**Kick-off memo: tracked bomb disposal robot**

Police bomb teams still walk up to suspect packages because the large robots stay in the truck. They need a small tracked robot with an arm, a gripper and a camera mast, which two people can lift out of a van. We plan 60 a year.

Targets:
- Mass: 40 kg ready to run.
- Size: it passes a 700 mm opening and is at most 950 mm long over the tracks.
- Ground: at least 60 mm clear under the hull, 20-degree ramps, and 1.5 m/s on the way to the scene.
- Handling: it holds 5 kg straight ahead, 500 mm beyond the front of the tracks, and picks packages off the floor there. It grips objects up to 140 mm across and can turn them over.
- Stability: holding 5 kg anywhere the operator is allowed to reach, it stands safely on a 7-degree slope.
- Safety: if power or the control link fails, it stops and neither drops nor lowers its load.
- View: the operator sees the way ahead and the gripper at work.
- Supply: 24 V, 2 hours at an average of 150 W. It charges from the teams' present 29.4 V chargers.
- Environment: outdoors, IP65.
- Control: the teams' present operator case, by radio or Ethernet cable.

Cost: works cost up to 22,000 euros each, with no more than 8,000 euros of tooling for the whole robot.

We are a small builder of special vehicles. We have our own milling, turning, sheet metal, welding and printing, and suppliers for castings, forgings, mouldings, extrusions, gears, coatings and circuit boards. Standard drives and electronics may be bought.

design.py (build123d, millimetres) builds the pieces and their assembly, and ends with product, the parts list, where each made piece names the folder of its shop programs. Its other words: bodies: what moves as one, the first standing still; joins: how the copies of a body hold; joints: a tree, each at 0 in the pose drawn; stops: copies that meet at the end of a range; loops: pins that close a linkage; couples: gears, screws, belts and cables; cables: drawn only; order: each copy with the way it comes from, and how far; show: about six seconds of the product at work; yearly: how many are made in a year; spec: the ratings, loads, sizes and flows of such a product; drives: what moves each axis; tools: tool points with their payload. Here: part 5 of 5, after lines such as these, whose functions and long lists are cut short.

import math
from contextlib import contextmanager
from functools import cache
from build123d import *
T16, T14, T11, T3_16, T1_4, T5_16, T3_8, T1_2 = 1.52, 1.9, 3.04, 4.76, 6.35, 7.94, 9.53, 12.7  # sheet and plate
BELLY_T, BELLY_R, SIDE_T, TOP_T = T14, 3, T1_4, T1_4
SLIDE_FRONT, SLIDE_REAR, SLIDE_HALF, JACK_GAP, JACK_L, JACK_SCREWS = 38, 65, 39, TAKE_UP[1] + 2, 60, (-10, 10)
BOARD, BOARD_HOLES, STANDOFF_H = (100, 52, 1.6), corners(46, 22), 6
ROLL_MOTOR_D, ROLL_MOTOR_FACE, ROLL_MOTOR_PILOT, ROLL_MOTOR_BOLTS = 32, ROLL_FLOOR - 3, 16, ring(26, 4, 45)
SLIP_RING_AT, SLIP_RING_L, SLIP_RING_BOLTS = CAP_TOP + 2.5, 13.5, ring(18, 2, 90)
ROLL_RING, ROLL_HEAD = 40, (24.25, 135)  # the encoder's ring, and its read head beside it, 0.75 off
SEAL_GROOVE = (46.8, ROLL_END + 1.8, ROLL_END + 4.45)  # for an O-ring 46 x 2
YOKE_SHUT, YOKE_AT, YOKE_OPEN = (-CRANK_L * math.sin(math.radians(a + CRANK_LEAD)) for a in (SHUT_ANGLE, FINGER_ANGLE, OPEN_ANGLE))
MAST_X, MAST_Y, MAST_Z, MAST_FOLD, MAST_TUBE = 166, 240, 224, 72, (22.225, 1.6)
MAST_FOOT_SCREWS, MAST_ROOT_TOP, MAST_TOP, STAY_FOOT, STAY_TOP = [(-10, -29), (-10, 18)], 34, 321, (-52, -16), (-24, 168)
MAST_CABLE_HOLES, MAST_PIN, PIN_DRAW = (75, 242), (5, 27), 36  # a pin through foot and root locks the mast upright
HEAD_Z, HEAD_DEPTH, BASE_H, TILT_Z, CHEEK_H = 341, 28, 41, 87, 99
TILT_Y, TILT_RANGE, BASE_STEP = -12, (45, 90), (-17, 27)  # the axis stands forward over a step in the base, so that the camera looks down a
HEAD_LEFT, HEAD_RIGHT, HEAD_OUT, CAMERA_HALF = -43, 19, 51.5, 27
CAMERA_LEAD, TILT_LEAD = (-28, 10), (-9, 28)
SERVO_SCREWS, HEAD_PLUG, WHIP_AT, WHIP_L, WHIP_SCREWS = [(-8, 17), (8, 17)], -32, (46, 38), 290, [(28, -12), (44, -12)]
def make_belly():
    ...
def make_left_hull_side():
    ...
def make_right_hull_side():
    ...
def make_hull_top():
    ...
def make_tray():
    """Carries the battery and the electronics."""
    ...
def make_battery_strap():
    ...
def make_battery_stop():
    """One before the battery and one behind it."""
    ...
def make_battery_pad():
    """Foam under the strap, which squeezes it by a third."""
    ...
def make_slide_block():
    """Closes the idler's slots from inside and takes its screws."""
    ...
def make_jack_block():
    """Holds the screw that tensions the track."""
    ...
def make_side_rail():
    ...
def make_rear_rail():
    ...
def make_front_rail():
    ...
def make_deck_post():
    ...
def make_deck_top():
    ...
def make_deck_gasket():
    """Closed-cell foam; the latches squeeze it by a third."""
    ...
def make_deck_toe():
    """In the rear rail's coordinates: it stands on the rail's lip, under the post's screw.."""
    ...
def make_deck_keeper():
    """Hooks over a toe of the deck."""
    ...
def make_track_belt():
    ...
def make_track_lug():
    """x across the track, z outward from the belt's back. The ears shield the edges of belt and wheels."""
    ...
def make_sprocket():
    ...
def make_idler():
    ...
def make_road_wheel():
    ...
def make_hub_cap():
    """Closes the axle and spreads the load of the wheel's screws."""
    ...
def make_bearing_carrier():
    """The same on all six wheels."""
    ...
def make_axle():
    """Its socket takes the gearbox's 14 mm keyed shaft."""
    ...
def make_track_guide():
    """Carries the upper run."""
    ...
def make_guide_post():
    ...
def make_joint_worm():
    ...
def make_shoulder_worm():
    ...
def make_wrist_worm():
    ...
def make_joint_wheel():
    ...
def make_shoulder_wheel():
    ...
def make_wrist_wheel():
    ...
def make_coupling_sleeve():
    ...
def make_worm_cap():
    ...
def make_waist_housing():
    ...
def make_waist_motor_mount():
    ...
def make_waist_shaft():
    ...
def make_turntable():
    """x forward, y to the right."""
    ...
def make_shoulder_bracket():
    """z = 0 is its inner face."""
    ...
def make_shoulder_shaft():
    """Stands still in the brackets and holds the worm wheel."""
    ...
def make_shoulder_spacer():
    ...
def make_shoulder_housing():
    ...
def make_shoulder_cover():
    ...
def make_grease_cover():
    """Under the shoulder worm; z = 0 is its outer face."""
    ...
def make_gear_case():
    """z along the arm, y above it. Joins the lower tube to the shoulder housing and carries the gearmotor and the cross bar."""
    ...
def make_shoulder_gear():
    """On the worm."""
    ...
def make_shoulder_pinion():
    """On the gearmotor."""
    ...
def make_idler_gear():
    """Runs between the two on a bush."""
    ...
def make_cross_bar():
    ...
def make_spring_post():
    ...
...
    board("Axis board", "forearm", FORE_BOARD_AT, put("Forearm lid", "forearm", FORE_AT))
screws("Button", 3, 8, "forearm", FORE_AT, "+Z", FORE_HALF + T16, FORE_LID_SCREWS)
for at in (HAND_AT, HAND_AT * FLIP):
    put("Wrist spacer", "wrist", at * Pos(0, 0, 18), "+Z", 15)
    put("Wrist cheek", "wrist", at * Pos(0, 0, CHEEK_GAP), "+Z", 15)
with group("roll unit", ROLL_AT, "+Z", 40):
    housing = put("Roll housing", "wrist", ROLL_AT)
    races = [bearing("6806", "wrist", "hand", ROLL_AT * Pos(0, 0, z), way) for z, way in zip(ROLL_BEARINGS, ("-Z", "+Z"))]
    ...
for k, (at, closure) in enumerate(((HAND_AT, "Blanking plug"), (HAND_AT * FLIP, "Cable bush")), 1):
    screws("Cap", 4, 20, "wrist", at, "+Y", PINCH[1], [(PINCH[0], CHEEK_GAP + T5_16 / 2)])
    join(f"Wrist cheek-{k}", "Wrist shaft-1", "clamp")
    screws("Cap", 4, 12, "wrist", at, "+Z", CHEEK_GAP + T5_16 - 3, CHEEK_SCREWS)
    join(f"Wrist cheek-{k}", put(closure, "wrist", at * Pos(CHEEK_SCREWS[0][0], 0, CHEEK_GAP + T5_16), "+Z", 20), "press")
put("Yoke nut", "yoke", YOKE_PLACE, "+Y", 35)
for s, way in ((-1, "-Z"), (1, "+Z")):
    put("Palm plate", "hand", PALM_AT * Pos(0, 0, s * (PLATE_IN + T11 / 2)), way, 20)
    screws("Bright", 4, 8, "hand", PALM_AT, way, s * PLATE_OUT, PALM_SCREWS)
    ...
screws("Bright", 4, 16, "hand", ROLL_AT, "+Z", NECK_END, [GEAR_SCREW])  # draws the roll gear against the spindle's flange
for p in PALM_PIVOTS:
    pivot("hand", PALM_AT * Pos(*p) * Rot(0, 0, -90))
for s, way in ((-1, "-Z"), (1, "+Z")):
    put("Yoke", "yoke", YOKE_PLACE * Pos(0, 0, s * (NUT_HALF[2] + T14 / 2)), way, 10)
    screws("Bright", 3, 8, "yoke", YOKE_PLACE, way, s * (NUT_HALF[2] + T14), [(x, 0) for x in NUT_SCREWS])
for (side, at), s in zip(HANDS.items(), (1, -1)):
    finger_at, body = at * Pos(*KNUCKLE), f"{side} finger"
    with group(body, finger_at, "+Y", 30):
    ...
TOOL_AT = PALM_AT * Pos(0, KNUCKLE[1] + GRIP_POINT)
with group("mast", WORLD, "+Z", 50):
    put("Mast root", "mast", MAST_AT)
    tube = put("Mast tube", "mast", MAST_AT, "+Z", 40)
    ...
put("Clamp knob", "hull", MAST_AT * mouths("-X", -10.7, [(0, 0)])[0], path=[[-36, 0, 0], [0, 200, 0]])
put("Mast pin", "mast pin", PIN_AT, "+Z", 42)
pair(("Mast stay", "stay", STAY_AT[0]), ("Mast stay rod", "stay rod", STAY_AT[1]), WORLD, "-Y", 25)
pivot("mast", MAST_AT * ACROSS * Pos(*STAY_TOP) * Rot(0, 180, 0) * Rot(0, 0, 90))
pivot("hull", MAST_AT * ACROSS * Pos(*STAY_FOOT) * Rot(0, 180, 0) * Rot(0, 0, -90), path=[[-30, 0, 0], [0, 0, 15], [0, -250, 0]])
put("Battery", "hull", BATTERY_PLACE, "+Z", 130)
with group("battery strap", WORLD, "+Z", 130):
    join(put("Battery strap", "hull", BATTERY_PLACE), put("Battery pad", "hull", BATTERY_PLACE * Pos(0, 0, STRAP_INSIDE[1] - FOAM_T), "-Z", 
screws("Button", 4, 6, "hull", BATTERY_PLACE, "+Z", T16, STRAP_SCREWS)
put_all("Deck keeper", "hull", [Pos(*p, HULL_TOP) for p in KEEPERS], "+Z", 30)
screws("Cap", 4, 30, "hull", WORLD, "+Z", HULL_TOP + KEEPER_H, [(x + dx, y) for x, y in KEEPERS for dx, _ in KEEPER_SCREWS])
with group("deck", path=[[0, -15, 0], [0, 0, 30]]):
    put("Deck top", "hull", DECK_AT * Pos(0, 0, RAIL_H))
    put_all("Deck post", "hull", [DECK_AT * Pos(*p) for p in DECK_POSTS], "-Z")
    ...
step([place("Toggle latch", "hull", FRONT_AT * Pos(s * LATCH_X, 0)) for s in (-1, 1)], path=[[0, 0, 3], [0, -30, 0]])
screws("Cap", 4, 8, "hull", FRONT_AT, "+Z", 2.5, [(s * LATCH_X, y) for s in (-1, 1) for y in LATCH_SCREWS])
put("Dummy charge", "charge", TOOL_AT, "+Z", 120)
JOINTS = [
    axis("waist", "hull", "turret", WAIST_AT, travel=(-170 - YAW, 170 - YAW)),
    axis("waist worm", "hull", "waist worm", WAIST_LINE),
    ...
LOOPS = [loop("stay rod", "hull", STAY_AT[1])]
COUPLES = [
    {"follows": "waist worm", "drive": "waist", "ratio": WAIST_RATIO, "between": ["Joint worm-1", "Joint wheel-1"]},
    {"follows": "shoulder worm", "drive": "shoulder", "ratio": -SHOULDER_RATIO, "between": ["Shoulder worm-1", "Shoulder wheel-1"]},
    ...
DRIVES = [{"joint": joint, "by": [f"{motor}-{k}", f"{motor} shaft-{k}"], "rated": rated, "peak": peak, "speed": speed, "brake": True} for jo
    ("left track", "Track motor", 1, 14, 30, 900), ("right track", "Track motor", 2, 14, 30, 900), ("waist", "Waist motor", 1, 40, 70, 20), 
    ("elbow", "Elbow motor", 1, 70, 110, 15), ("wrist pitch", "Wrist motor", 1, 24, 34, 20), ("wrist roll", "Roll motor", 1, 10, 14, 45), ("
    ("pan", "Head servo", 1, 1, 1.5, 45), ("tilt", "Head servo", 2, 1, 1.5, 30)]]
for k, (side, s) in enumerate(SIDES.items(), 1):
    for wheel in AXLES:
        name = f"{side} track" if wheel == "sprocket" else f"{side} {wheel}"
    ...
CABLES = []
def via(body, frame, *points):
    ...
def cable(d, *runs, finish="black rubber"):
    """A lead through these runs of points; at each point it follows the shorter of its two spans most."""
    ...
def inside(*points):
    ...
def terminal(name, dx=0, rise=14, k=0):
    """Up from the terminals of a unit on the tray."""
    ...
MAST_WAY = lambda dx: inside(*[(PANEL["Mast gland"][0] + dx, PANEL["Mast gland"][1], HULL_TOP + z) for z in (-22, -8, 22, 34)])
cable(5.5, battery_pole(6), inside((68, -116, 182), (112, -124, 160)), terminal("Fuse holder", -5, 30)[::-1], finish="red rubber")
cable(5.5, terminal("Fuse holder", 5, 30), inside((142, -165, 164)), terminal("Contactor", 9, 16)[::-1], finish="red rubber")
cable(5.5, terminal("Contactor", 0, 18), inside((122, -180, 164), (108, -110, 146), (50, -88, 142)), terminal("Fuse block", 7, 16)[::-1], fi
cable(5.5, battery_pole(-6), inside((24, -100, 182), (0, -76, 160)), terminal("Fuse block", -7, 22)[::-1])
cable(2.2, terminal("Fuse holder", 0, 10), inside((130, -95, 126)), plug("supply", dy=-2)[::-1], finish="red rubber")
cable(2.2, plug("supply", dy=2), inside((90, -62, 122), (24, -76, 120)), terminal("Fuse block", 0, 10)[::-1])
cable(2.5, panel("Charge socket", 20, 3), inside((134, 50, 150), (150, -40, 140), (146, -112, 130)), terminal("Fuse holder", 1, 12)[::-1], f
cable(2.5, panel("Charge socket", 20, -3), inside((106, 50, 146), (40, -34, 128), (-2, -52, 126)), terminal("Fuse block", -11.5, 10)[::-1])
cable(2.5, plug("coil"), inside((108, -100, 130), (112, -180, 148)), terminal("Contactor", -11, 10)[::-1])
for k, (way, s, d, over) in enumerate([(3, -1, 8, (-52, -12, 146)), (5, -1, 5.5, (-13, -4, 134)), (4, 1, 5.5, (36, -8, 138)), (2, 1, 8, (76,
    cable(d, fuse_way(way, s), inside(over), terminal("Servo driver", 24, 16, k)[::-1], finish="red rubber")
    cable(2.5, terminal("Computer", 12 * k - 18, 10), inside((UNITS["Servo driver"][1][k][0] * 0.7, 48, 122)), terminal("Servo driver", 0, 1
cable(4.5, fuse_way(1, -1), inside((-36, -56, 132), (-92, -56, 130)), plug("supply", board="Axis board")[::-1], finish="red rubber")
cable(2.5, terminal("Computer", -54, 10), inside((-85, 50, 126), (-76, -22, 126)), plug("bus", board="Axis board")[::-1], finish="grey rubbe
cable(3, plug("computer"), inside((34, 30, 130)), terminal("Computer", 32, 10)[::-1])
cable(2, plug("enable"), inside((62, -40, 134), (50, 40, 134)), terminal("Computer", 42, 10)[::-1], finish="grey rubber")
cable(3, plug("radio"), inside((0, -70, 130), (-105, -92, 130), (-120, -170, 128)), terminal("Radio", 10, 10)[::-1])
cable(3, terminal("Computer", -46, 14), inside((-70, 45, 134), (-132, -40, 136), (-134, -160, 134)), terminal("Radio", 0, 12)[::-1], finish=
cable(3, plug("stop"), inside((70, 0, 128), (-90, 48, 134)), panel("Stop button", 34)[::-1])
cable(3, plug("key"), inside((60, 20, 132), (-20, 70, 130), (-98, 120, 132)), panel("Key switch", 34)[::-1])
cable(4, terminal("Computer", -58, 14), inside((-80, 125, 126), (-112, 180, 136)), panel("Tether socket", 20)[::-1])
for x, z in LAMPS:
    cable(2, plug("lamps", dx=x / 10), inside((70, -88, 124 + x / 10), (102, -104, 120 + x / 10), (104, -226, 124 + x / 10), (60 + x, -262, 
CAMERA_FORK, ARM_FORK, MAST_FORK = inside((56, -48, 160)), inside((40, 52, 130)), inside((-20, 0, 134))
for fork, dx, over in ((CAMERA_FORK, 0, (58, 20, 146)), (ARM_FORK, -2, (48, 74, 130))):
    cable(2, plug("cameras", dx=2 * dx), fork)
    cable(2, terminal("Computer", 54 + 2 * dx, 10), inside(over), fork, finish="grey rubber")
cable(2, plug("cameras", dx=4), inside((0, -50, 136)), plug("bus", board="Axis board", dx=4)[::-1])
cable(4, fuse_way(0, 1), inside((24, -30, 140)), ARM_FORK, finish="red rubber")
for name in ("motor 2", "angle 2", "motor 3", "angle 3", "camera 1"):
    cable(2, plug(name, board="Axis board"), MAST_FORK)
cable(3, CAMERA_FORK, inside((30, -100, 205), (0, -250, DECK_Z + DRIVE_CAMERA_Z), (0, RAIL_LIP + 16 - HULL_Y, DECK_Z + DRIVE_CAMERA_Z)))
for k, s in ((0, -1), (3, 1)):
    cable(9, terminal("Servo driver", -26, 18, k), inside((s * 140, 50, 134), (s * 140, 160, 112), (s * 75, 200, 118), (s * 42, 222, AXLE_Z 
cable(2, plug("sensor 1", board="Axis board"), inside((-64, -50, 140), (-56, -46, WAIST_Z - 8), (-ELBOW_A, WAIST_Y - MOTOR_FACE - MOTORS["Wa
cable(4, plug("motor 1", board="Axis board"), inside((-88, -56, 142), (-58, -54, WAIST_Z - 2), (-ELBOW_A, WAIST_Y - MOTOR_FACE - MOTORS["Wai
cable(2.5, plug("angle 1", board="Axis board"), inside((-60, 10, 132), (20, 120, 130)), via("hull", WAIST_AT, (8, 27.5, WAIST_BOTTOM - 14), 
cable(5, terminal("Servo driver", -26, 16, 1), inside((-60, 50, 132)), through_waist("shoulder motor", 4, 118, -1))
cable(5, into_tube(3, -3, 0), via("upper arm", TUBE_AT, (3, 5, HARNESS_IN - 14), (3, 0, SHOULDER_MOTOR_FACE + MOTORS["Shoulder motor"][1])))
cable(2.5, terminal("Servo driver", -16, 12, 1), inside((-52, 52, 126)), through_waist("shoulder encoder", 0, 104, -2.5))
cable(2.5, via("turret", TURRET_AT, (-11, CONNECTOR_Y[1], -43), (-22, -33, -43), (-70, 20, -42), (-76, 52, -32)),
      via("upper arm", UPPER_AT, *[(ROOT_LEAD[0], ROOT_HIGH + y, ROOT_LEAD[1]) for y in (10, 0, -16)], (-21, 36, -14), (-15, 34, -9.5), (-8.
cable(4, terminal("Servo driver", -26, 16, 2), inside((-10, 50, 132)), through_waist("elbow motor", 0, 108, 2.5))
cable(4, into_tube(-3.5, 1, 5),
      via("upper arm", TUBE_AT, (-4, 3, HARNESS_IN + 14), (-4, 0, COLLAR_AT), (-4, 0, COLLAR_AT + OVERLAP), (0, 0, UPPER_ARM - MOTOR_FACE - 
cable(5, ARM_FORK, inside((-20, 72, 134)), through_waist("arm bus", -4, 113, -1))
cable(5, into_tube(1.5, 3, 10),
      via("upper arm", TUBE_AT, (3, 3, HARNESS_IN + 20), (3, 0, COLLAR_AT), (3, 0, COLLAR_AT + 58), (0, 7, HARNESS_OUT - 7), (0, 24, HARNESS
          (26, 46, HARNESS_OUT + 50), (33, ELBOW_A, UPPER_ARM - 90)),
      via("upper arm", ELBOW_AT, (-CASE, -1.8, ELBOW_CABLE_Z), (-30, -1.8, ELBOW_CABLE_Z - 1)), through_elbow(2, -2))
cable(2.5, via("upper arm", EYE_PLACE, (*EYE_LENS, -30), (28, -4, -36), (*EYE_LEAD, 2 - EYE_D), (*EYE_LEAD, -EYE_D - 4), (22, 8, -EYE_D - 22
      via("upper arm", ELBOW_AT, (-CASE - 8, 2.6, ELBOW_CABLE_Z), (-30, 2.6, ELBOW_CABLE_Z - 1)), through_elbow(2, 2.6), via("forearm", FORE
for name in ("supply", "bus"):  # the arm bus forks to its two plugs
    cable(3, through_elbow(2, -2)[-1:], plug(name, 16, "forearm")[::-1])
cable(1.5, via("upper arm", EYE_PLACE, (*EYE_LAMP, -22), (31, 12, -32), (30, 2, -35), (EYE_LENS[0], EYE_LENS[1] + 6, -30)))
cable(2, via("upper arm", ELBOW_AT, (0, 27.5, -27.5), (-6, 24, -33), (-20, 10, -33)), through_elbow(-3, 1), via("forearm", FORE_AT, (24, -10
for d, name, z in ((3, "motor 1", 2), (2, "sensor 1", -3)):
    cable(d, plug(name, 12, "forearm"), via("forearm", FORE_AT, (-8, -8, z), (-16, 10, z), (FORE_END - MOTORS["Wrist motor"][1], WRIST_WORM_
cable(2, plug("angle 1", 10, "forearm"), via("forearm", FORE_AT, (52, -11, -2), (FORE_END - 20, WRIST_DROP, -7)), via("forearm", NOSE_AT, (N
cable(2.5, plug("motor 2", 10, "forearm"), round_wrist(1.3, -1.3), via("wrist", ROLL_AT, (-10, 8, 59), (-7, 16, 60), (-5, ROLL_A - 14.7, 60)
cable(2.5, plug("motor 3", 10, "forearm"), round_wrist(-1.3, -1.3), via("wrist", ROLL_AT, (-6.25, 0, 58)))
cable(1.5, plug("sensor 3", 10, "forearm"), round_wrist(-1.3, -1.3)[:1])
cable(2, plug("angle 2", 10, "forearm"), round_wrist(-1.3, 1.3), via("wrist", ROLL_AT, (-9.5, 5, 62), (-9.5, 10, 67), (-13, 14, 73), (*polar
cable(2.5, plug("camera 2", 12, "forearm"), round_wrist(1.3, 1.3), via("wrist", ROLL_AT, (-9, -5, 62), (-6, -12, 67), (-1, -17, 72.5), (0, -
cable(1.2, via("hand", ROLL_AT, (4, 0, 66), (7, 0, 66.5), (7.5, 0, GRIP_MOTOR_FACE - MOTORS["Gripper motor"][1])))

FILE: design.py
cable(4, MAST_FORK, inside((70, 90, 142), (98, 176, 150)), MAST_WAY(1.2),
      via("mast", MAST_AT, (-52, -16, 50), (-26, 36, 56), (0, 22, MAST_CABLE_HOLES[0] - 8), (0, 9, MAST_CABLE_HOLES[0]), (0, 1, MAST_CABLE_HOLES[0] + 12), (0, 0, MAST_CABLE_HOLES[0] + 22),
          (0, 0, STAY_TOP[1]), (0, 0, MAST_CABLE_HOLES[1] - 22), (0, 1, MAST_CABLE_HOLES[1] - 12),
          (0, 9, MAST_CABLE_HOLES[1]), (0, 26, MAST_CABLE_HOLES[1]), (-12, 44, MAST_CABLE_HOLES[1] - 2), (-32, 44, MAST_CABLE_HOLES[1] + 4)),
      via("head", HEAD_AT, (HEAD_PLUG - 6, 20, -80), (HEAD_PLUG - 1, 3, -58), (HEAD_PLUG, 0, -40), (HEAD_PLUG, 0, -30)), finish="#55564f rubber")
cable(2.3, terminal("Radio", -10, 14), inside((-148, -150, 140), (-140, -20, 142), (-20, 60, 138), (80, 110, 148), (96, 180, 154)), MAST_WAY(-2),
      via("mast", MAST_AT, (-60, -22, 80), (-40, 16, 170), (0, 26, 250)), via("head", HEAD_AT, (WHIP_AT[0] - 10, WHIP_AT[1], -58), (*WHIP_AT, -38), (*WHIP_AT, -26 - T11)), finish="#a9aaa4 rubber")
for ends in ([(-24, 2, 29), (-12, 4, 30)], [(-24, -6, 28), (-12, -11.5, 28), (12, -11, 28), (HEAD_RIGHT + 3, *TILT_LEAD), (HEAD_RIGHT + 13, -8, 34), (HEAD_RIGHT + 16, TILT_Y + 2, TILT_Z - 22)]):
    cable(2, via("head", HEAD_AT, (HEAD_PLUG, 0, 10), (HEAD_PLUG, 0, 20), *ends))
cable(2.5, via("head", HEAD_AT, (HEAD_PLUG, 1, 10), (HEAD_PLUG, 2, 22), (*CAMERA_LEAD, 36), (*CAMERA_LEAD, 46), (-24, 22, 54), (-18, 44, 66)),
      via("camera", CAMERA_AT, (0, 44, -12), (0, 30, -8)))

if __name__ == "__main__":
    assembly = Compound(children=[
        *[at * make_belly() for at in PLACES["Belly"]],  # Belly
        *[at * make_round((5.4, -0.9, 0), (7.9, 0, 2), bore=4) for at in PLACES["Clinch nut"]],  # Clinch nut
        *[at * make_round((6, -16, -10), (8, -10, 0), (11, 0, 2), (8, 2, 4)) for at in PLACES["Status lamp"]],  # Status lamp
        *[at * make_nut(8, 13, 4) for at in PLACES["Lamp nut"]],  # Lamp nut
        *[at * make_left_hull_side() for at in PLACES["Left hull side"]],  # Left hull side
        *[at * make_slide_block() for at in PLACES["Slide block"]],  # Slide block
        *[at * make_jack_block() for at in PLACES["Jack block"]],  # Jack block
        *[at * make_screw("ISO7380", 4, 16) for at in PLACES["Button screw M4x16, thread lock"]],  # Button screw M4x16, thread lock
        *[at * make_screw("ISO4017", 5, JACK_L) for at in PLACES["Hexagon screw M5x60, thread lock"]],  # Hexagon screw M5x60, thread lock
        *[at * make_nut(5, 8, 4.7) for at in PLACES["Jack nut"]],  # Jack nut
        *[at * make_gearmotor("Track motor") for at in PLACES["Track motor"]],  # Track motor
        *[at * make_motor_shaft(14, 33, 5, 6) for at in PLACES["Track motor shaft"]],  # Track motor shaft
        *[at * make_bearing_carrier() for at in PLACES["Bearing carrier"]],  # Bearing carrier
        *[at * make_race("6805", False) for at in PLACES["Bearing 6805 outer"]],  # Bearing 6805 outer
        *[at * make_race("6805", True) for at in PLACES["Bearing 6805 inner"]],  # Bearing 6805 inner
        *[at * make_axle() for at in PLACES["Axle"]],  # Axle
        *[at * make_circlip(23.9, 30, 1.2, 3) for at in PLACES["Circlip 25"]],  # Circlip 25
        *[at * make_screw("ISO4762", 5, 20) for at in PLACES["Bright cap screw M5x20, thread lock"]],  # Bright cap screw M5x20, thread lock
        *[at * make_screw("ISO4762", 5, 20) for at in PLACES["Cap screw M5x20, thread lock"]],  # Cap screw M5x20, thread lock
        *[at * make_screw("ISO4762", 5, 12) for at in PLACES["Cap screw M5x12, thread lock"]],  # Cap screw M5x12, thread lock
        *[at * make_guide_post() for at in PLACES["Guide post"]],  # Guide post
        *[at * make_screw("ISO7380", 6, 16) for at in PLACES["Button screw M6x16, thread lock"]],  # Button screw M6x16, thread lock
        *[at * make_track_guide() for at in PLACES["Track guide"]],  # Track guide
        *[at * make_round((18, 0, 1.6), bore=6.4) for at in PLACES["Guide washer"]],  # Guide washer
        *[at * make_screw("ISO7380", 6, 12) for at in PLACES["Button screw M6x12, thread lock"]],  # Button screw M6x12, thread lock
        *[at * make_screw("ISO7380", 3, 10) for at in PLACES["Button screw M3x10, thread lock"]],  # Button screw M3x10, thread lock
        *[at * make_screw("ISO7380", 3, 8) for at in PLACES["Button screw M3x8, thread lock"]],  # Button screw M3x8, thread lock
        *[at * make_tray() for at in PLACES["Tray"]],  # Tray
        *[at * make_round((4.2, -0.9, 0), (6.3, 0, 1.5), bore=3) for at in PLACES["Small clinch nut"]],  # Small clinch nut
        *[at * make_round((4.2, 0, STANDOFF_H), bore=3) for at in PLACES["Standoff"]],  # Standoff
        *[at * make_power_board() for at in PLACES["Power board"]],  # Power board
        *[at * make_screw("ISO7380", 3, 6) for at in PLACES["Button screw M3x6, thread lock"]],  # Button screw M3x6, thread lock
        *[at * make_axis_board() for at in PLACES["Axis board"]],  # Axis board
        *[at * make_unit("Fuse block") for at in PLACES["Fuse block"]],  # Fuse block
        *[at * make_unit("Contactor") for at in PLACES["Contactor"]],  # Contactor
        *[at * make_unit("Fuse holder") for at in PLACES["Fuse holder"]],  # Fuse holder
        *[at * make_unit("Radio") for at in PLACES["Radio"]],  # Radio
        *[at * make_unit("Servo driver") for at in PLACES["Servo driver"]],  # Servo driver
        *[at * make_unit("Computer") for at in PLACES["Computer"]],  # Computer
        *[at * make_battery_stop() for at in PLACES["Battery stop"]],  # Battery stop
        *[at * make_screw("ISO7380", 4, 12) for at in PLACES["Button screw M4x12, thread lock"]],  # Button screw M4x12, thread lock
        *[at * make_right_hull_side() for at in PLACES["Right hull side"]],  # Right hull side
        *[at * make_idler() for at in PLACES["Idler"]],  # Idler
        *[at * make_hub_cap() for at in PLACES["Hub cap"]],  # Hub cap
        *[at * make_screw("ISO7380", 5, 14) for at in PLACES["Button screw M5x14, thread lock"]],  # Button screw M5x14, thread lock
        *[at * make_road_wheel() for at in PLACES["Road wheel"]],  # Road wheel
        *[at * make_sprocket() for at in PLACES["Sprocket"]],  # Sprocket
        *[at * make_screw("ISO7380", 5, 12) for at in PLACES["Button screw M5x12, thread lock"]],  # Button screw M5x12, thread lock
        *[at * make_track_belt() for at in PLACES["Track belt"]],  # Track belt
        *[at * make_track_lug() for at in PLACES["Track lug"]],  # Track lug
        *[at * make_lug_screw() for at in PLACES["Lug screw"]],  # Lug screw
        *[at * make_hull_top() for at in PLACES["Hull top"]],  # Hull top
        *[at * make_round((4, 0, 12)) for at in PLACES["Ring dowel"]],  # Ring dowel
        *[at * make_slewing_ring(False) for at in PLACES["Slewing ring"]],  # Slewing ring
        *[at * make_slewing_ring(True) for at in PLACES["Slewing ring inner"]],  # Slewing ring inner
        *[at * make_screw("ISO4762", 5, 16) for at in PLACES["Cap screw M5x16, thread lock"]],  # Cap screw M5x16, thread lock
        *[at * make_mast_foot() for at in PLACES["Mast foot"]],  # Mast foot
        *[at * make_screw("ISO4762", 6, 16) for at in PLACES["Cap screw M6x16, thread lock"]],  # Cap screw M6x16, thread lock
        *[at * make_waist_housing() for at in PLACES["Waist housing"]],  # Waist housing
        *[at * make_waist_shaft() for at in PLACES["Waist shaft"]],  # Waist shaft
        *[at * make_key(8, 20) for at in PLACES["Key 8x20"]],  # Key 8x20
        *[at * make_joint_wheel() for at in PLACES["Joint wheel"]],  # Joint wheel
        *[at * make_round((46, 0, 3), bore=25.05) for at in PLACES["Encoder ring"]],  # Encoder ring
        *[at * make_read_head() for at in PLACES["Encoder head"]],  # Encoder head
        *[at * make_screw("ISO4762", 2.5, 6) for at in PLACES["Cap screw M2.5x6, thread lock"]],  # Cap screw M2.5x6, thread lock
        *[at * make_joint_worm() for at in PLACES["Joint worm"]],  # Joint worm
        *[at * make_race("7201", False) for at in PLACES["Bearing 7201 outer"]],  # Bearing 7201 outer
        *[at * make_race("7201", True) for at in PLACES["Bearing 7201 inner"]],  # Bearing 7201 inner
        *[at * make_key(3, 12) for at in PLACES["Key 3x12"]],  # Key 3x12
        *[at * make_coupling_sleeve() for at in PLACES["Coupling sleeve"]],  # Coupling sleeve
        *[at * make_worm_cap() for at in PLACES["Worm cap"]],  # Worm cap
        *[at * make_screw("ISO10642", 3, 10) for at in PLACES["Countersunk screw M3x10, thread lock"]],  # Countersunk screw M3x10, thread lock
        *[at * make_waist_motor_mount() for at in PLACES["Waist motor mount"]],  # Waist motor mount
        *[at * make_gearmotor("Waist motor") for at in PLACES["Waist motor"]],  # Waist motor
        *[at * make_motor_shaft(10, 22, 3, 4) for at in PLACES["Waist motor shaft"]],  # Waist motor shaft
        *[at * make_screw("ISO4762", 3, 40) for at in PLACES["Cap screw M3x40, thread lock"]],  # Cap screw M3x40, thread lock
        *[at * make_screw("ISO4762", 3, 12) for at in PLACES["Cap screw M3x12, thread lock"]],  # Cap screw M3x12, thread lock
        *[at * make_round((14, -34, -TOP_T), (16, -TOP_T, 0), (24, 0, 8), (14, 8, 16), (32, 16, 25), (26, 25, 27)) for at in PLACES["Stop button"]],  # Stop button
        *[at * make_key_switch() for at in PLACES["Key switch"]],  # Key switch
        *[at * make_round((14, -20, -TOP_T), (16, -TOP_T, 0), (22, 0, 3), (19, 3, 15)) for at in PLACES["Tether socket"]],  # Tether socket
        *[at * make_round((12, -TOP_T, 0), (17, 0, 6)) for at in PLACES["Vent"]],  # Vent
        *[at * make_round((14, -20, -TOP_T), (16, -TOP_T, 0), (22, 0, 3), (19, 3, 15)) for at in PLACES["Charge socket"]],  # Charge socket
        *[at * make_round((12, -8, 0), (17, 0, 3.5), (12, 3.5, 5.5), (16.7, 5.5, 17), (14, 17, 22), bore=6.5) for at in PLACES["Mast gland"]],  # Mast gland
        *[at * make_screw("ISO7380", 3, 12) for at in PLACES["Button screw M3x12, thread lock"]],  # Button screw M3x12, thread lock
        *[at * make_harness_seal() for at in PLACES["Harness seal"]],  # Harness seal
        *[at * make_turntable() for at in PLACES["Turntable"]],  # Turntable
        *[at * make_round((5, 0, 16)) for at in PLACES["Bracket dowel"]],  # Bracket dowel
        *[at * make_shoulder_housing() for at in PLACES["Shoulder housing"]],  # Shoulder housing
        *[at * make_race("6006", False) for at in PLACES["Bearing 6006 outer"]],  # Bearing 6006 outer
        *[at * make_race("6006", True) for at in PLACES["Bearing 6006 inner"]],  # Bearing 6006 inner
        *[at * make_shoulder_shaft() for at in PLACES["Shoulder shaft"]],  # Shoulder shaft
        *[at * make_key(8, 25) for at in PLACES["Key 8x25"]],  # Key 8x25
        *[at * make_shoulder_wheel() for at in PLACES["Shoulder wheel"]],  # Shoulder wheel
        *[at * make_round((57, 0, 3), bore=48.05) for at in PLACES["Shoulder encoder ring"]],  # Shoulder encoder ring
        *[at * make_shoulder_cover() for at in PLACES["Shoulder cover"]],  # Shoulder cover
        *[at * make_screw("ISO10642", 4, 10) for at in PLACES["Countersunk screw M4x10, thread lock"]],  # Countersunk screw M4x10, thread lock
        *[at * make_shoulder_worm() for at in PLACES["Shoulder worm"]],  # Shoulder worm
        *[at * make_grease_cover() for at in PLACES["Grease cover"]],  # Grease cover
        *[at * make_screw("ISO10642", 3, 8) for at in PLACES["Countersunk screw M3x8, thread lock"]],  # Countersunk screw M3x8, thread lock
        *[at * make_round((6.4, -3, 0), (9, 0, 1.5), bore=3) for at in PLACES["Small grommet"]],  # Small grommet
        *[at * make_gear_case() for at in PLACES["Gear case"]],  # Gear case
        *[at * make_gearmotor("Shoulder motor") for at in PLACES["Shoulder motor"]],  # Shoulder motor
        *[at * make_motor_shaft(10, 26, 3, 11) for at in PLACES["Shoulder motor shaft"]],  # Shoulder motor shaft
        *[at * make_shoulder_gear() for at in PLACES["Shoulder gear"]],  # Shoulder gear
        *[at * make_shoulder_pinion() for at in PLACES["Shoulder pinion"]],  # Shoulder pinion
        *[at * make_race("6803", False) for at in PLACES["Bearing 6803 outer"]],  # Bearing 6803 outer
        *[at * make_race("6803", True) for at in PLACES["Bearing 6803 inner"]],  # Bearing 6803 inner
        *[at * make_round((5, 0, 16)) for at in PLACES["Gear case dowel"]],  # Gear case dowel
        *[at * make_round((8, 0, 32)) for at in PLACES["Idler gear pin"]],  # Idler gear pin
        *[at * make_idler_gear() for at in PLACES["Idler gear"]],  # Idler gear
        *[at * make_round((10, 0, 15), bore=8.05) for at in PLACES["Idler gear bush"]],  # Idler gear bush
        *[at * make_screw("ISO4762", 5, 30) for at in PLACES["Cap screw M5x30, thread lock"]],  # Cap screw M5x30, thread lock
        *[at * make_cross_bar() for at in PLACES["Cross bar"]],  # Cross bar
        *[at * make_screw("ISO4026", 5, 5) for at in PLACES["Set screw M5x5, thread lock"]],  # Set screw M5x5, thread lock
        *[at * make_lower_tube() for at in PLACES["Lower tube"]],  # Lower tube
        *[at * make_screw("ISO7380", 4, 8) for at in PLACES["Button screw M4x8, thread lock"]],  # Button screw M4x8, thread lock
        *[at * make_tube_strap() for at in PLACES["Tube strap"]],  # Tube strap
        *[at * make_screw("ISO7380", 4, 10) for at in PLACES["Bright screw M4x10, thread lock"]],  # Bright screw M4x10, thread lock
        *[at * make_round((17.4, -4, 0), (21, 0, 2), bore=13) for at in PLACES["Grommet"]],  # Grommet
        *[at * make_shoulder_spacer() for at in PLACES["Shoulder spacer"]],  # Shoulder spacer
        *[at * make_key(8, 16) for at in PLACES["Key 8x16"]],  # Key 8x16
        *[at * make_shoulder_bracket() for at in PLACES["Shoulder bracket"]],  # Shoulder bracket

        *[at * make_spring_post() for at in PLACES["Spring post"]],  # Spring post
        *[at * make_screw("ISO10642", 8, 20) for at in PLACES["Countersunk screw M8x20, thread lock"]],  # Countersunk screw M8x20, thread lock
        *[at * make_round((16.3, -6, 0), (20, 0, 1.5)) for at in PLACES["Shaft plug"]],  # Shaft plug
        *[at * make_arm_connector() for at in PLACES["Arm connector"]],  # Arm connector
        *[at * make_round((10.8, 0, 1.8), bore=6.5) for at in PLACES["Wedge washer"]],  # Wedge washer
        *[at * make_screw("ISO4762", 6, 20) for at in PLACES["Cap screw M6x20, wedge lock"]],  # Cap screw M6x20, wedge lock
        *[at * make_spring_tube(24, 115, 10, 8) for at in PLACES["Gas spring"]],  # Gas spring
        *[at * make_spring_rod(104, 10, 8) for at in PLACES["Gas spring rod"]],  # Gas spring rod
        *[at * make_nut(6, 10, 4.8, 12) for at in PLACES["Dome nut"]],  # Dome nut
        *[at * make_tube_plug() for at in PLACES["Tube plug"]],  # Tube plug
        *[at * make_elbow_housing() for at in PLACES["Elbow housing"]],  # Elbow housing
        *[at * make_elbow_shaft() for at in PLACES["Elbow shaft"]],  # Elbow shaft
        *[at * make_round((47.2, 0, 7), bore=32) for at in PLACES["Shaft seal"]],  # Shaft seal
        *[at * make_race("6005", False) for at in PLACES["Bearing 6005 outer"]],  # Bearing 6005 outer
        *[at * make_race("6005", True) for at in PLACES["Bearing 6005 inner"]],  # Bearing 6005 inner
        *[at * make_elbow_lid() for at in PLACES["Elbow lid"]],  # Elbow lid
        *[at * make_elbow_stop() for at in PLACES["Elbow stop"]],  # Elbow stop
        *[at * make_screw("ISO7380", 5, 16) for at in PLACES["Button screw M5x16, thread lock"]],  # Button screw M5x16, thread lock
        *[at * make_bearing_cup() for at in PLACES["Bearing cup"]],  # Bearing cup
        *[at * make_elbow_cover() for at in PLACES["Elbow cover"]],  # Elbow cover
        *[at * make_camera_housing() for at in PLACES["Camera housing"]],  # Camera housing
        *[at * make_round((26, -24, 0), (23.9, 0, 5)) for at in PLACES["Elbow camera"]],  # Elbow camera
        *[at * make_round((17.5, -16, 0), (15.9, 0, 5)) for at in PLACES["Elbow lamp"]],  # Elbow lamp
        *[at * make_camera_back() for at in PLACES["Camera back"]],  # Camera back
        *[at * make_screw("ISO7380", 4, 10) for at in PLACES["Button screw M4x10, thread lock"]],  # Button screw M4x10, thread lock
        *[at * make_elbow_front() for at in PLACES["Elbow front"]],  # Elbow front
        *[at * make_elbow_hatch() for at in PLACES["Elbow hatch"]],  # Elbow hatch
        *[at * make_screw("ISO7380", 4, 12) for at in PLACES["Bright screw M4x12, thread lock"]],  # Bright screw M4x12, thread lock
        *[at * make_screw("ISO10642", 4, 12) for at in PLACES["Countersunk screw M4x12, thread lock"]],  # Countersunk screw M4x12, thread lock
        *[at * make_elbow_adapter() for at in PLACES["Elbow adapter"]],  # Elbow adapter
        *[at * make_gearmotor("Elbow motor") for at in PLACES["Elbow motor"]],  # Elbow motor
        *[at * make_motor_shaft(10, 22, 3, 4) for at in PLACES["Elbow motor shaft"]],  # Elbow motor shaft
        *[at * make_upper_tube() for at in PLACES["Upper tube"]],  # Upper tube
        *[at * make_tube_collar() for at in PLACES["Tube collar"]],  # Tube collar
        *[at * make_forearm() for at in PLACES["Forearm"]],  # Forearm
        *[at * make_round((9.4, -15, 0), (12, 0, 1.5), bore=6.5) for at in PLACES["Cable bush"]],  # Cable bush
        *[at * make_screw("ISO4762", 5, 14) for at in PLACES["Cap screw M5x14, thread lock"]],  # Cap screw M5x14, thread lock
        *[at * make_wrist_housing() for at in PLACES["Wrist housing"]],  # Wrist housing
        *[at * make_race("6802", False) for at in PLACES["Bearing 6802 outer"]],  # Bearing 6802 outer
        *[at * make_race("6802", True) for at in PLACES["Bearing 6802 inner"]],  # Bearing 6802 inner
        *[at * make_race("798", False) for at in PLACES["Bearing 798 outer"]],  # Bearing 798 outer
        *[at * make_race("798", True) for at in PLACES["Bearing 798 inner"]],  # Bearing 798 inner
        *[at * make_wrist_shaft() for at in PLACES["Wrist shaft"]],  # Wrist shaft
        *[at * make_key(5, 25) for at in PLACES["Key 5x25"]],  # Key 5x25
        *[at * make_wrist_wheel() for at in PLACES["Wrist wheel"]],  # Wrist wheel
        *[at * make_round((31, 0, 3), bore=26.05) for at in PLACES["Wrist encoder ring"]],  # Wrist encoder ring
        *[at * make_wrist_cover() for at in PLACES["Wrist cover"]],  # Wrist cover
        *[at * make_wrist_worm() for at in PLACES["Wrist worm"]],  # Wrist worm
        *[at * make_race("71800", False) for at in PLACES["Bearing 71800 outer"]],  # Bearing 71800 outer
        *[at * make_race("71800", True) for at in PLACES["Bearing 71800 inner"]],  # Bearing 71800 inner
        *[at * make_wrist_motor_plate() for at in PLACES["Wrist motor plate"]],  # Wrist motor plate
        *[at * make_gearmotor("Wrist motor") for at in PLACES["Wrist motor"]],  # Wrist motor
        *[at * make_motor_shaft(8, 4.6, tang=6) for at in PLACES["Wrist motor shaft"]],  # Wrist motor shaft
        *[at * make_forearm_lid() for at in PLACES["Forearm lid"]],  # Forearm lid
        *[at * make_wrist_spacer() for at in PLACES["Wrist spacer"]],  # Wrist spacer
        *[at * make_wrist_cheek() for at in PLACES["Wrist cheek"]],  # Wrist cheek
        *[at * make_roll_housing() for at in PLACES["Roll housing"]],  # Roll housing
        *[at * make_race("6806", False) for at in PLACES["Bearing 6806 outer"]],  # Bearing 6806 outer
        *[at * make_race("6806", True) for at in PLACES["Bearing 6806 inner"]],  # Bearing 6806 inner
        *[at * make_gearmotor("Roll motor") for at in PLACES["Roll motor"]],  # Roll motor
        *[at * make_motor_shaft(8, PINION_END - ROLL_MOTOR_FACE, 3, 5) for at in PLACES["Roll motor shaft"]],  # Roll motor shaft
        *[at * make_roll_pinion() for at in PLACES["Roll pinion"]],  # Roll pinion
        *[at * make_race("6702", False) for at in PLACES["Bearing 6702 outer"]],  # Bearing 6702 outer
        *[at * make_race("6702", True) for at in PLACES["Bearing 6702 inner"]],  # Bearing 6702 inner
        *[at * make_round((3, 0, 12)) for at in PLACES["Roll dowel"]],  # Roll dowel
        *[at * make_gripper_spindle() for at in PLACES["Gripper spindle"]],  # Gripper spindle
        *[at * make_o_ring(SEAL_GROOVE[0], 2) for at in PLACES["Roll seal"]],  # Roll seal
        *[at * make_key(3, 8) for at in PLACES["Key 3x8"]],  # Key 3x8
        *[at * make_roll_gear() for at in PLACES["Roll gear"]],  # Roll gear
        *[at * make_gearmotor("Gripper motor") for at in PLACES["Gripper motor"]],  # Gripper motor
        *[at * make_motor_shaft(8, SCREW_L) for at in PLACES["Gripper motor shaft"]],  # Gripper motor shaft
        *[at * make_screw("ISO4762", 2.5, 12) for at in PLACES["Cap screw M2.5x12, thread lock"]],  # Cap screw M2.5x12, thread lock
        *[at * make_circlip(28.6, 35.5, 1.5, 3) for at in PLACES["Circlip 30"]],  # Circlip 30
        *[at * make_round((ROLL_RING, 0, 3), bore=30.05) for at in PLACES["Roll encoder ring"]],  # Roll encoder ring
        *[at * make_roll_cover() for at in PLACES["Roll cover"]],  # Roll cover
        *[at * make_screw("ISO10642", 3, 12) for at in PLACES["Countersunk screw M3x12, thread lock"]],  # Countersunk screw M3x12, thread lock
        *[at * make_roll_cap() for at in PLACES["Roll cap"]],  # Roll cap
        *[at * make_slip_ring() for at in PLACES["Slip ring"]],  # Slip ring
        *[at * make_round((8, SLIP_RING_L - 6, SLIP_RING_L + 3)) for at in PLACES["Slip ring rotor"]],  # Slip ring rotor
        *[at * make_screw("ISO10642", 3, 6) for at in PLACES["Countersunk screw M3x6, thread lock"]],  # Countersunk screw M3x6, thread lock
        *[at * make_hand_camera() for at in PLACES["Hand camera"]],  # Hand camera
        *[at * make_screw("ISO7380", 3, 12) for at in PLACES["Bright screw M3x12, thread lock"]],  # Bright screw M3x12, thread lock
        *[at * make_screw("ISO7380", 4, 16) for at in PLACES["Bright screw M4x16, thread lock"]],  # Bright screw M4x16, thread lock
        *[at * make_screw("ISO7380", 4, 8) for at in PLACES["Bright screw M4x8, thread lock"]],  # Bright screw M4x8, thread lock
        *[at * make_screw("ISO4762", 4, 20) for at in PLACES["Cap screw M4x20, thread lock"]],  # Cap screw M4x20, thread lock
        *[at * make_screw("ISO4762", 4, 12) for at in PLACES["Cap screw M4x12, thread lock"]],  # Cap screw M4x12, thread lock
        *[at * make_round((9.4, -6, 0), (12, 0, 1.5)) for at in PLACES["Blanking plug"]],  # Blanking plug
        *[at * make_yoke_nut() for at in PLACES["Yoke nut"]],  # Yoke nut
        *[at * make_palm_plate() for at in PLACES["Palm plate"]],  # Palm plate
        *[at * make_finger_crank() for at in PLACES["Finger crank"]],  # Finger crank
        *[at * make_round((6, 0, 24)) for at in PLACES["Crank pin"]],  # Crank pin
        *[at * make_finger_link() for at in PLACES["Finger link"]],  # Finger link
        *[at * make_pivot_pin() for at in PLACES["Pivot pin"]],  # Pivot pin
        *[at * make_circlip(5, 11, 0.7, 4.2) for at in PLACES["Pin clip"]],  # Pin clip
        *[at * make_yoke() for at in PLACES["Yoke"]],  # Yoke
        *[at * make_screw("ISO7380", 3, 8) for at in PLACES["Bright screw M3x8, thread lock"]],  # Bright screw M3x8, thread lock
        *[at * make_finger_jaw() for at in PLACES["Finger jaw"]],  # Finger jaw
        *[at * make_finger_pad() for at in PLACES["Finger pad"]],  # Finger pad
        *[at * make_finger_plate() for at in PLACES["Finger plate"]],  # Finger plate
        *[at * make_mast_root() for at in PLACES["Mast root"]],  # Mast root
        *[at * make_mast_tube() for at in PLACES["Mast tube"]],  # Mast tube
        *[at * make_stay_lug() for at in PLACES["Stay lug"]],  # Stay lug
        *[at * make_round((9.4, -2.5, 0), (12, 0, 1.2), bore=6.5) for at in PLACES["Mast grommet"]],  # Mast grommet
        *[at * make_head_base() for at in PLACES["Head base"]],  # Head base
        *[at * make_race("6801", False) for at in PLACES["Bearing 6801 outer"]],  # Bearing 6801 outer
        *[at * make_race("6801", True) for at in PLACES["Bearing 6801 inner"]],  # Bearing 6801 inner
        *[at * make_mast_neck() for at in PLACES["Mast neck"]],  # Mast neck
        *[at * make_circlip(11.5, 15.5, 1, 2) for at in PLACES["Circlip 12"]],  # Circlip 12
        *[at * make_servo() for at in PLACES["Head servo"]],  # Head servo
        *[at * make_motor_shaft(6, 0.8, tang=4) for at in PLACES["Head servo shaft"]],  # Head servo shaft
        *[at * make_screw("ISO4762", 3, 25) for at in PLACES["Cap screw M3x25, thread lock"]],  # Cap screw M3x25, thread lock
        *[at * make_round((12, -10, 0), (15, 0, 3), (12, 3, 22), (10, 22, 30)) for at in PLACES["Head plug"]],  # Head plug
        *[at * make_head_lid() for at in PLACES["Head lid"]],  # Head lid
        *[at * make_tilt_housing() for at in PLACES["Tilt housing"]],  # Tilt housing
        *[at * make_zoom_camera() for at in PLACES["Zoom camera"]],  # Zoom camera
        *[at * make_round((30, 0, 2.5)) for at in PLACES["Zoom lens"]],  # Zoom lens
        *[at * make_round((12.5, 0, 2), (10.5, 2, 3), (13, 3, 4.15), bore=8.6) for at in PLACES["Tilt seal"]],  # Tilt seal
        *[at * make_head_cheek() for at in PLACES["Head cheek"]],  # Head cheek
        *[at * make_race("686", False) for at in PLACES["Bearing 686 outer"]],  # Bearing 686 outer
        *[at * make_race("686", True) for at in PLACES["Bearing 686 inner"]],  # Bearing 686 inner
        *[at * make_tilt_lid() for at in PLACES["Tilt lid"]],  # Tilt lid
        *[at * make_antenna_bracket() for at in PLACES["Antenna bracket"]],  # Antenna bracket
        *[at * make_round((7, -26, -16), (12, -16, 0), (8, 0, 10)) for at in PLACES["Antenna socket"]],  # Antenna socket
        *[at * make_whip() for at in PLACES["Whip antenna"]],  # Whip antenna
        *[at * make_clamp_knob() for at in PLACES["Clamp knob"]],  # Clamp knob
        *[at * make_round((5.96, -37.5, 0), (12, 0, 3), (8, 3, 10), (12, 10, 14)) for at in PLACES["Mast pin"]],  # Mast pin
        *[at * make_spring_tube(15, 106, 6, 6) for at in PLACES["Mast stay"]],  # Mast stay
        *[at * make_spring_rod(95, 6, 6) for at in PLACES["Mast stay rod"]],  # Mast stay rod
        *[at * make_battery() for at in PLACES["Battery"]],  # Battery
        *[at * make_battery_strap() for at in PLACES["Battery strap"]],  # Battery strap
        *[at * make_battery_pad() for at in PLACES["Battery pad"]],  # Battery pad
        *[at * make_screw("ISO7380", 4, 6) for at in PLACES["Button screw M4x6, thread lock"]],  # Button screw M4x6, thread lock
        *[at * make_deck_top() for at in PLACES["Deck top"]],  # Deck top
        *[at * make_deck_post() for at in PLACES["Deck post"]],  # Deck post
        *[at * make_front_rail() for at in PLACES["Front rail"]],  # Front rail
        *[at * make_drive_camera() for at in PLACES["Drive camera"]],  # Drive camera
        *[at * make_latch_hook() for at in PLACES["Latch hook"]],  # Latch hook
        *[at * make_rear_rail() for at in PLACES["Rear rail"]],  # Rear rail
        *[at * make_deck_toe() for at in PLACES["Deck toe"]],  # Deck toe
        *[at * make_side_rail() for at in PLACES["Side rail"]],  # Side rail
        *[at * make_deck_gasket() for at in PLACES["Deck gasket"]],  # Deck gasket
        *[at * make_deck_keeper() for at in PLACES["Deck keeper"]],  # Deck keeper
        *[at * make_screw("ISO4762", 4, 30) for at in PLACES["Cap screw M4x30, thread lock"]],  # Cap screw M4x30, thread lock
        *[at * make_toggle_latch() for at in PLACES["Toggle latch"]],  # Toggle latch
        *[at * make_screw("ISO4762", 4, 8) for at in PLACES["Cap screw M4x8, thread lock"]],  # Cap screw M4x8, thread lock
        *[at * make_dummy_charge() for at in PLACES["Dummy charge"]],  # Dummy charge
    ])

product = {
    "name": "Tracked bomb disposal robot",
    "yearly": 60,
    "pieces": PIECES,
    "bodies": BODIES,
    # Hull plates, covers and lids lie on sealant, leads are potted in their holes and grommets, and the worms' end play is shimmed at their caps; none of this is drawn
    "joins": JOINS,
    "joints": JOINTS,
    "stops": [{"joint": "mast fold", "at": at, "between": ["Mast root-1", "Mast foot-1"]} for at in (0, MAST_FOLD)]
             + [{"joint": "gripper", "at": at - YOKE_AT, "between": ["Yoke nut-1", "Palm plate-1"]} for at in (YOKE_SHUT, YOKE_OPEN)],
    "loops": LOOPS,
    "couples": COUPLES,
    "drives": DRIVES,
    # Working envelope, which the controller keeps by the joints' absolute encoders. It weighs nothing, and always reckons with 5 kg in the hand:
    #   elbow, wrist and tool go to full reach ahead, 900 to each side of the waist and 400 behind it; the robot then stands on slopes of 22, 10 and 9 degrees.
    #   With the arm out it drives at 0.4 m/s, from which even a dead stop does not throw it over; it has its full speed with the arm folded on the deck.
    "tools": [{"on": "Gripper spindle-1", "at": point(TOOL_AT), "payload_kg": 5}],
    "cables": CABLES,
    "order": ORDER[0],
    "show": [{"move": {"left track": 200, "right track": 200, "pan": 30, "tilt": 25}, "seconds": 1.3},
             {"move": {"shoulder": 40, "elbow": -30, "wrist pitch": 45, "wrist roll": 180, "tilt": 40}, "seconds": 1.4},
             {"move": {"waist": -40, "pan": -45}, "seconds": 1.1},
             {"move": {"shoulder": -19, "elbow": -5, "wrist pitch": -10, "tilt": -15}, "seconds": 1.5},
             {"move": {"gripper": YOKE_OPEN - YOKE_AT}, "seconds": 0.8}],
    "spec": {"grams": 40000, "volts": 24, "watts": 150, "run_hours": 2, "ip": 65, "use": "vehicle, outdoor"},
}
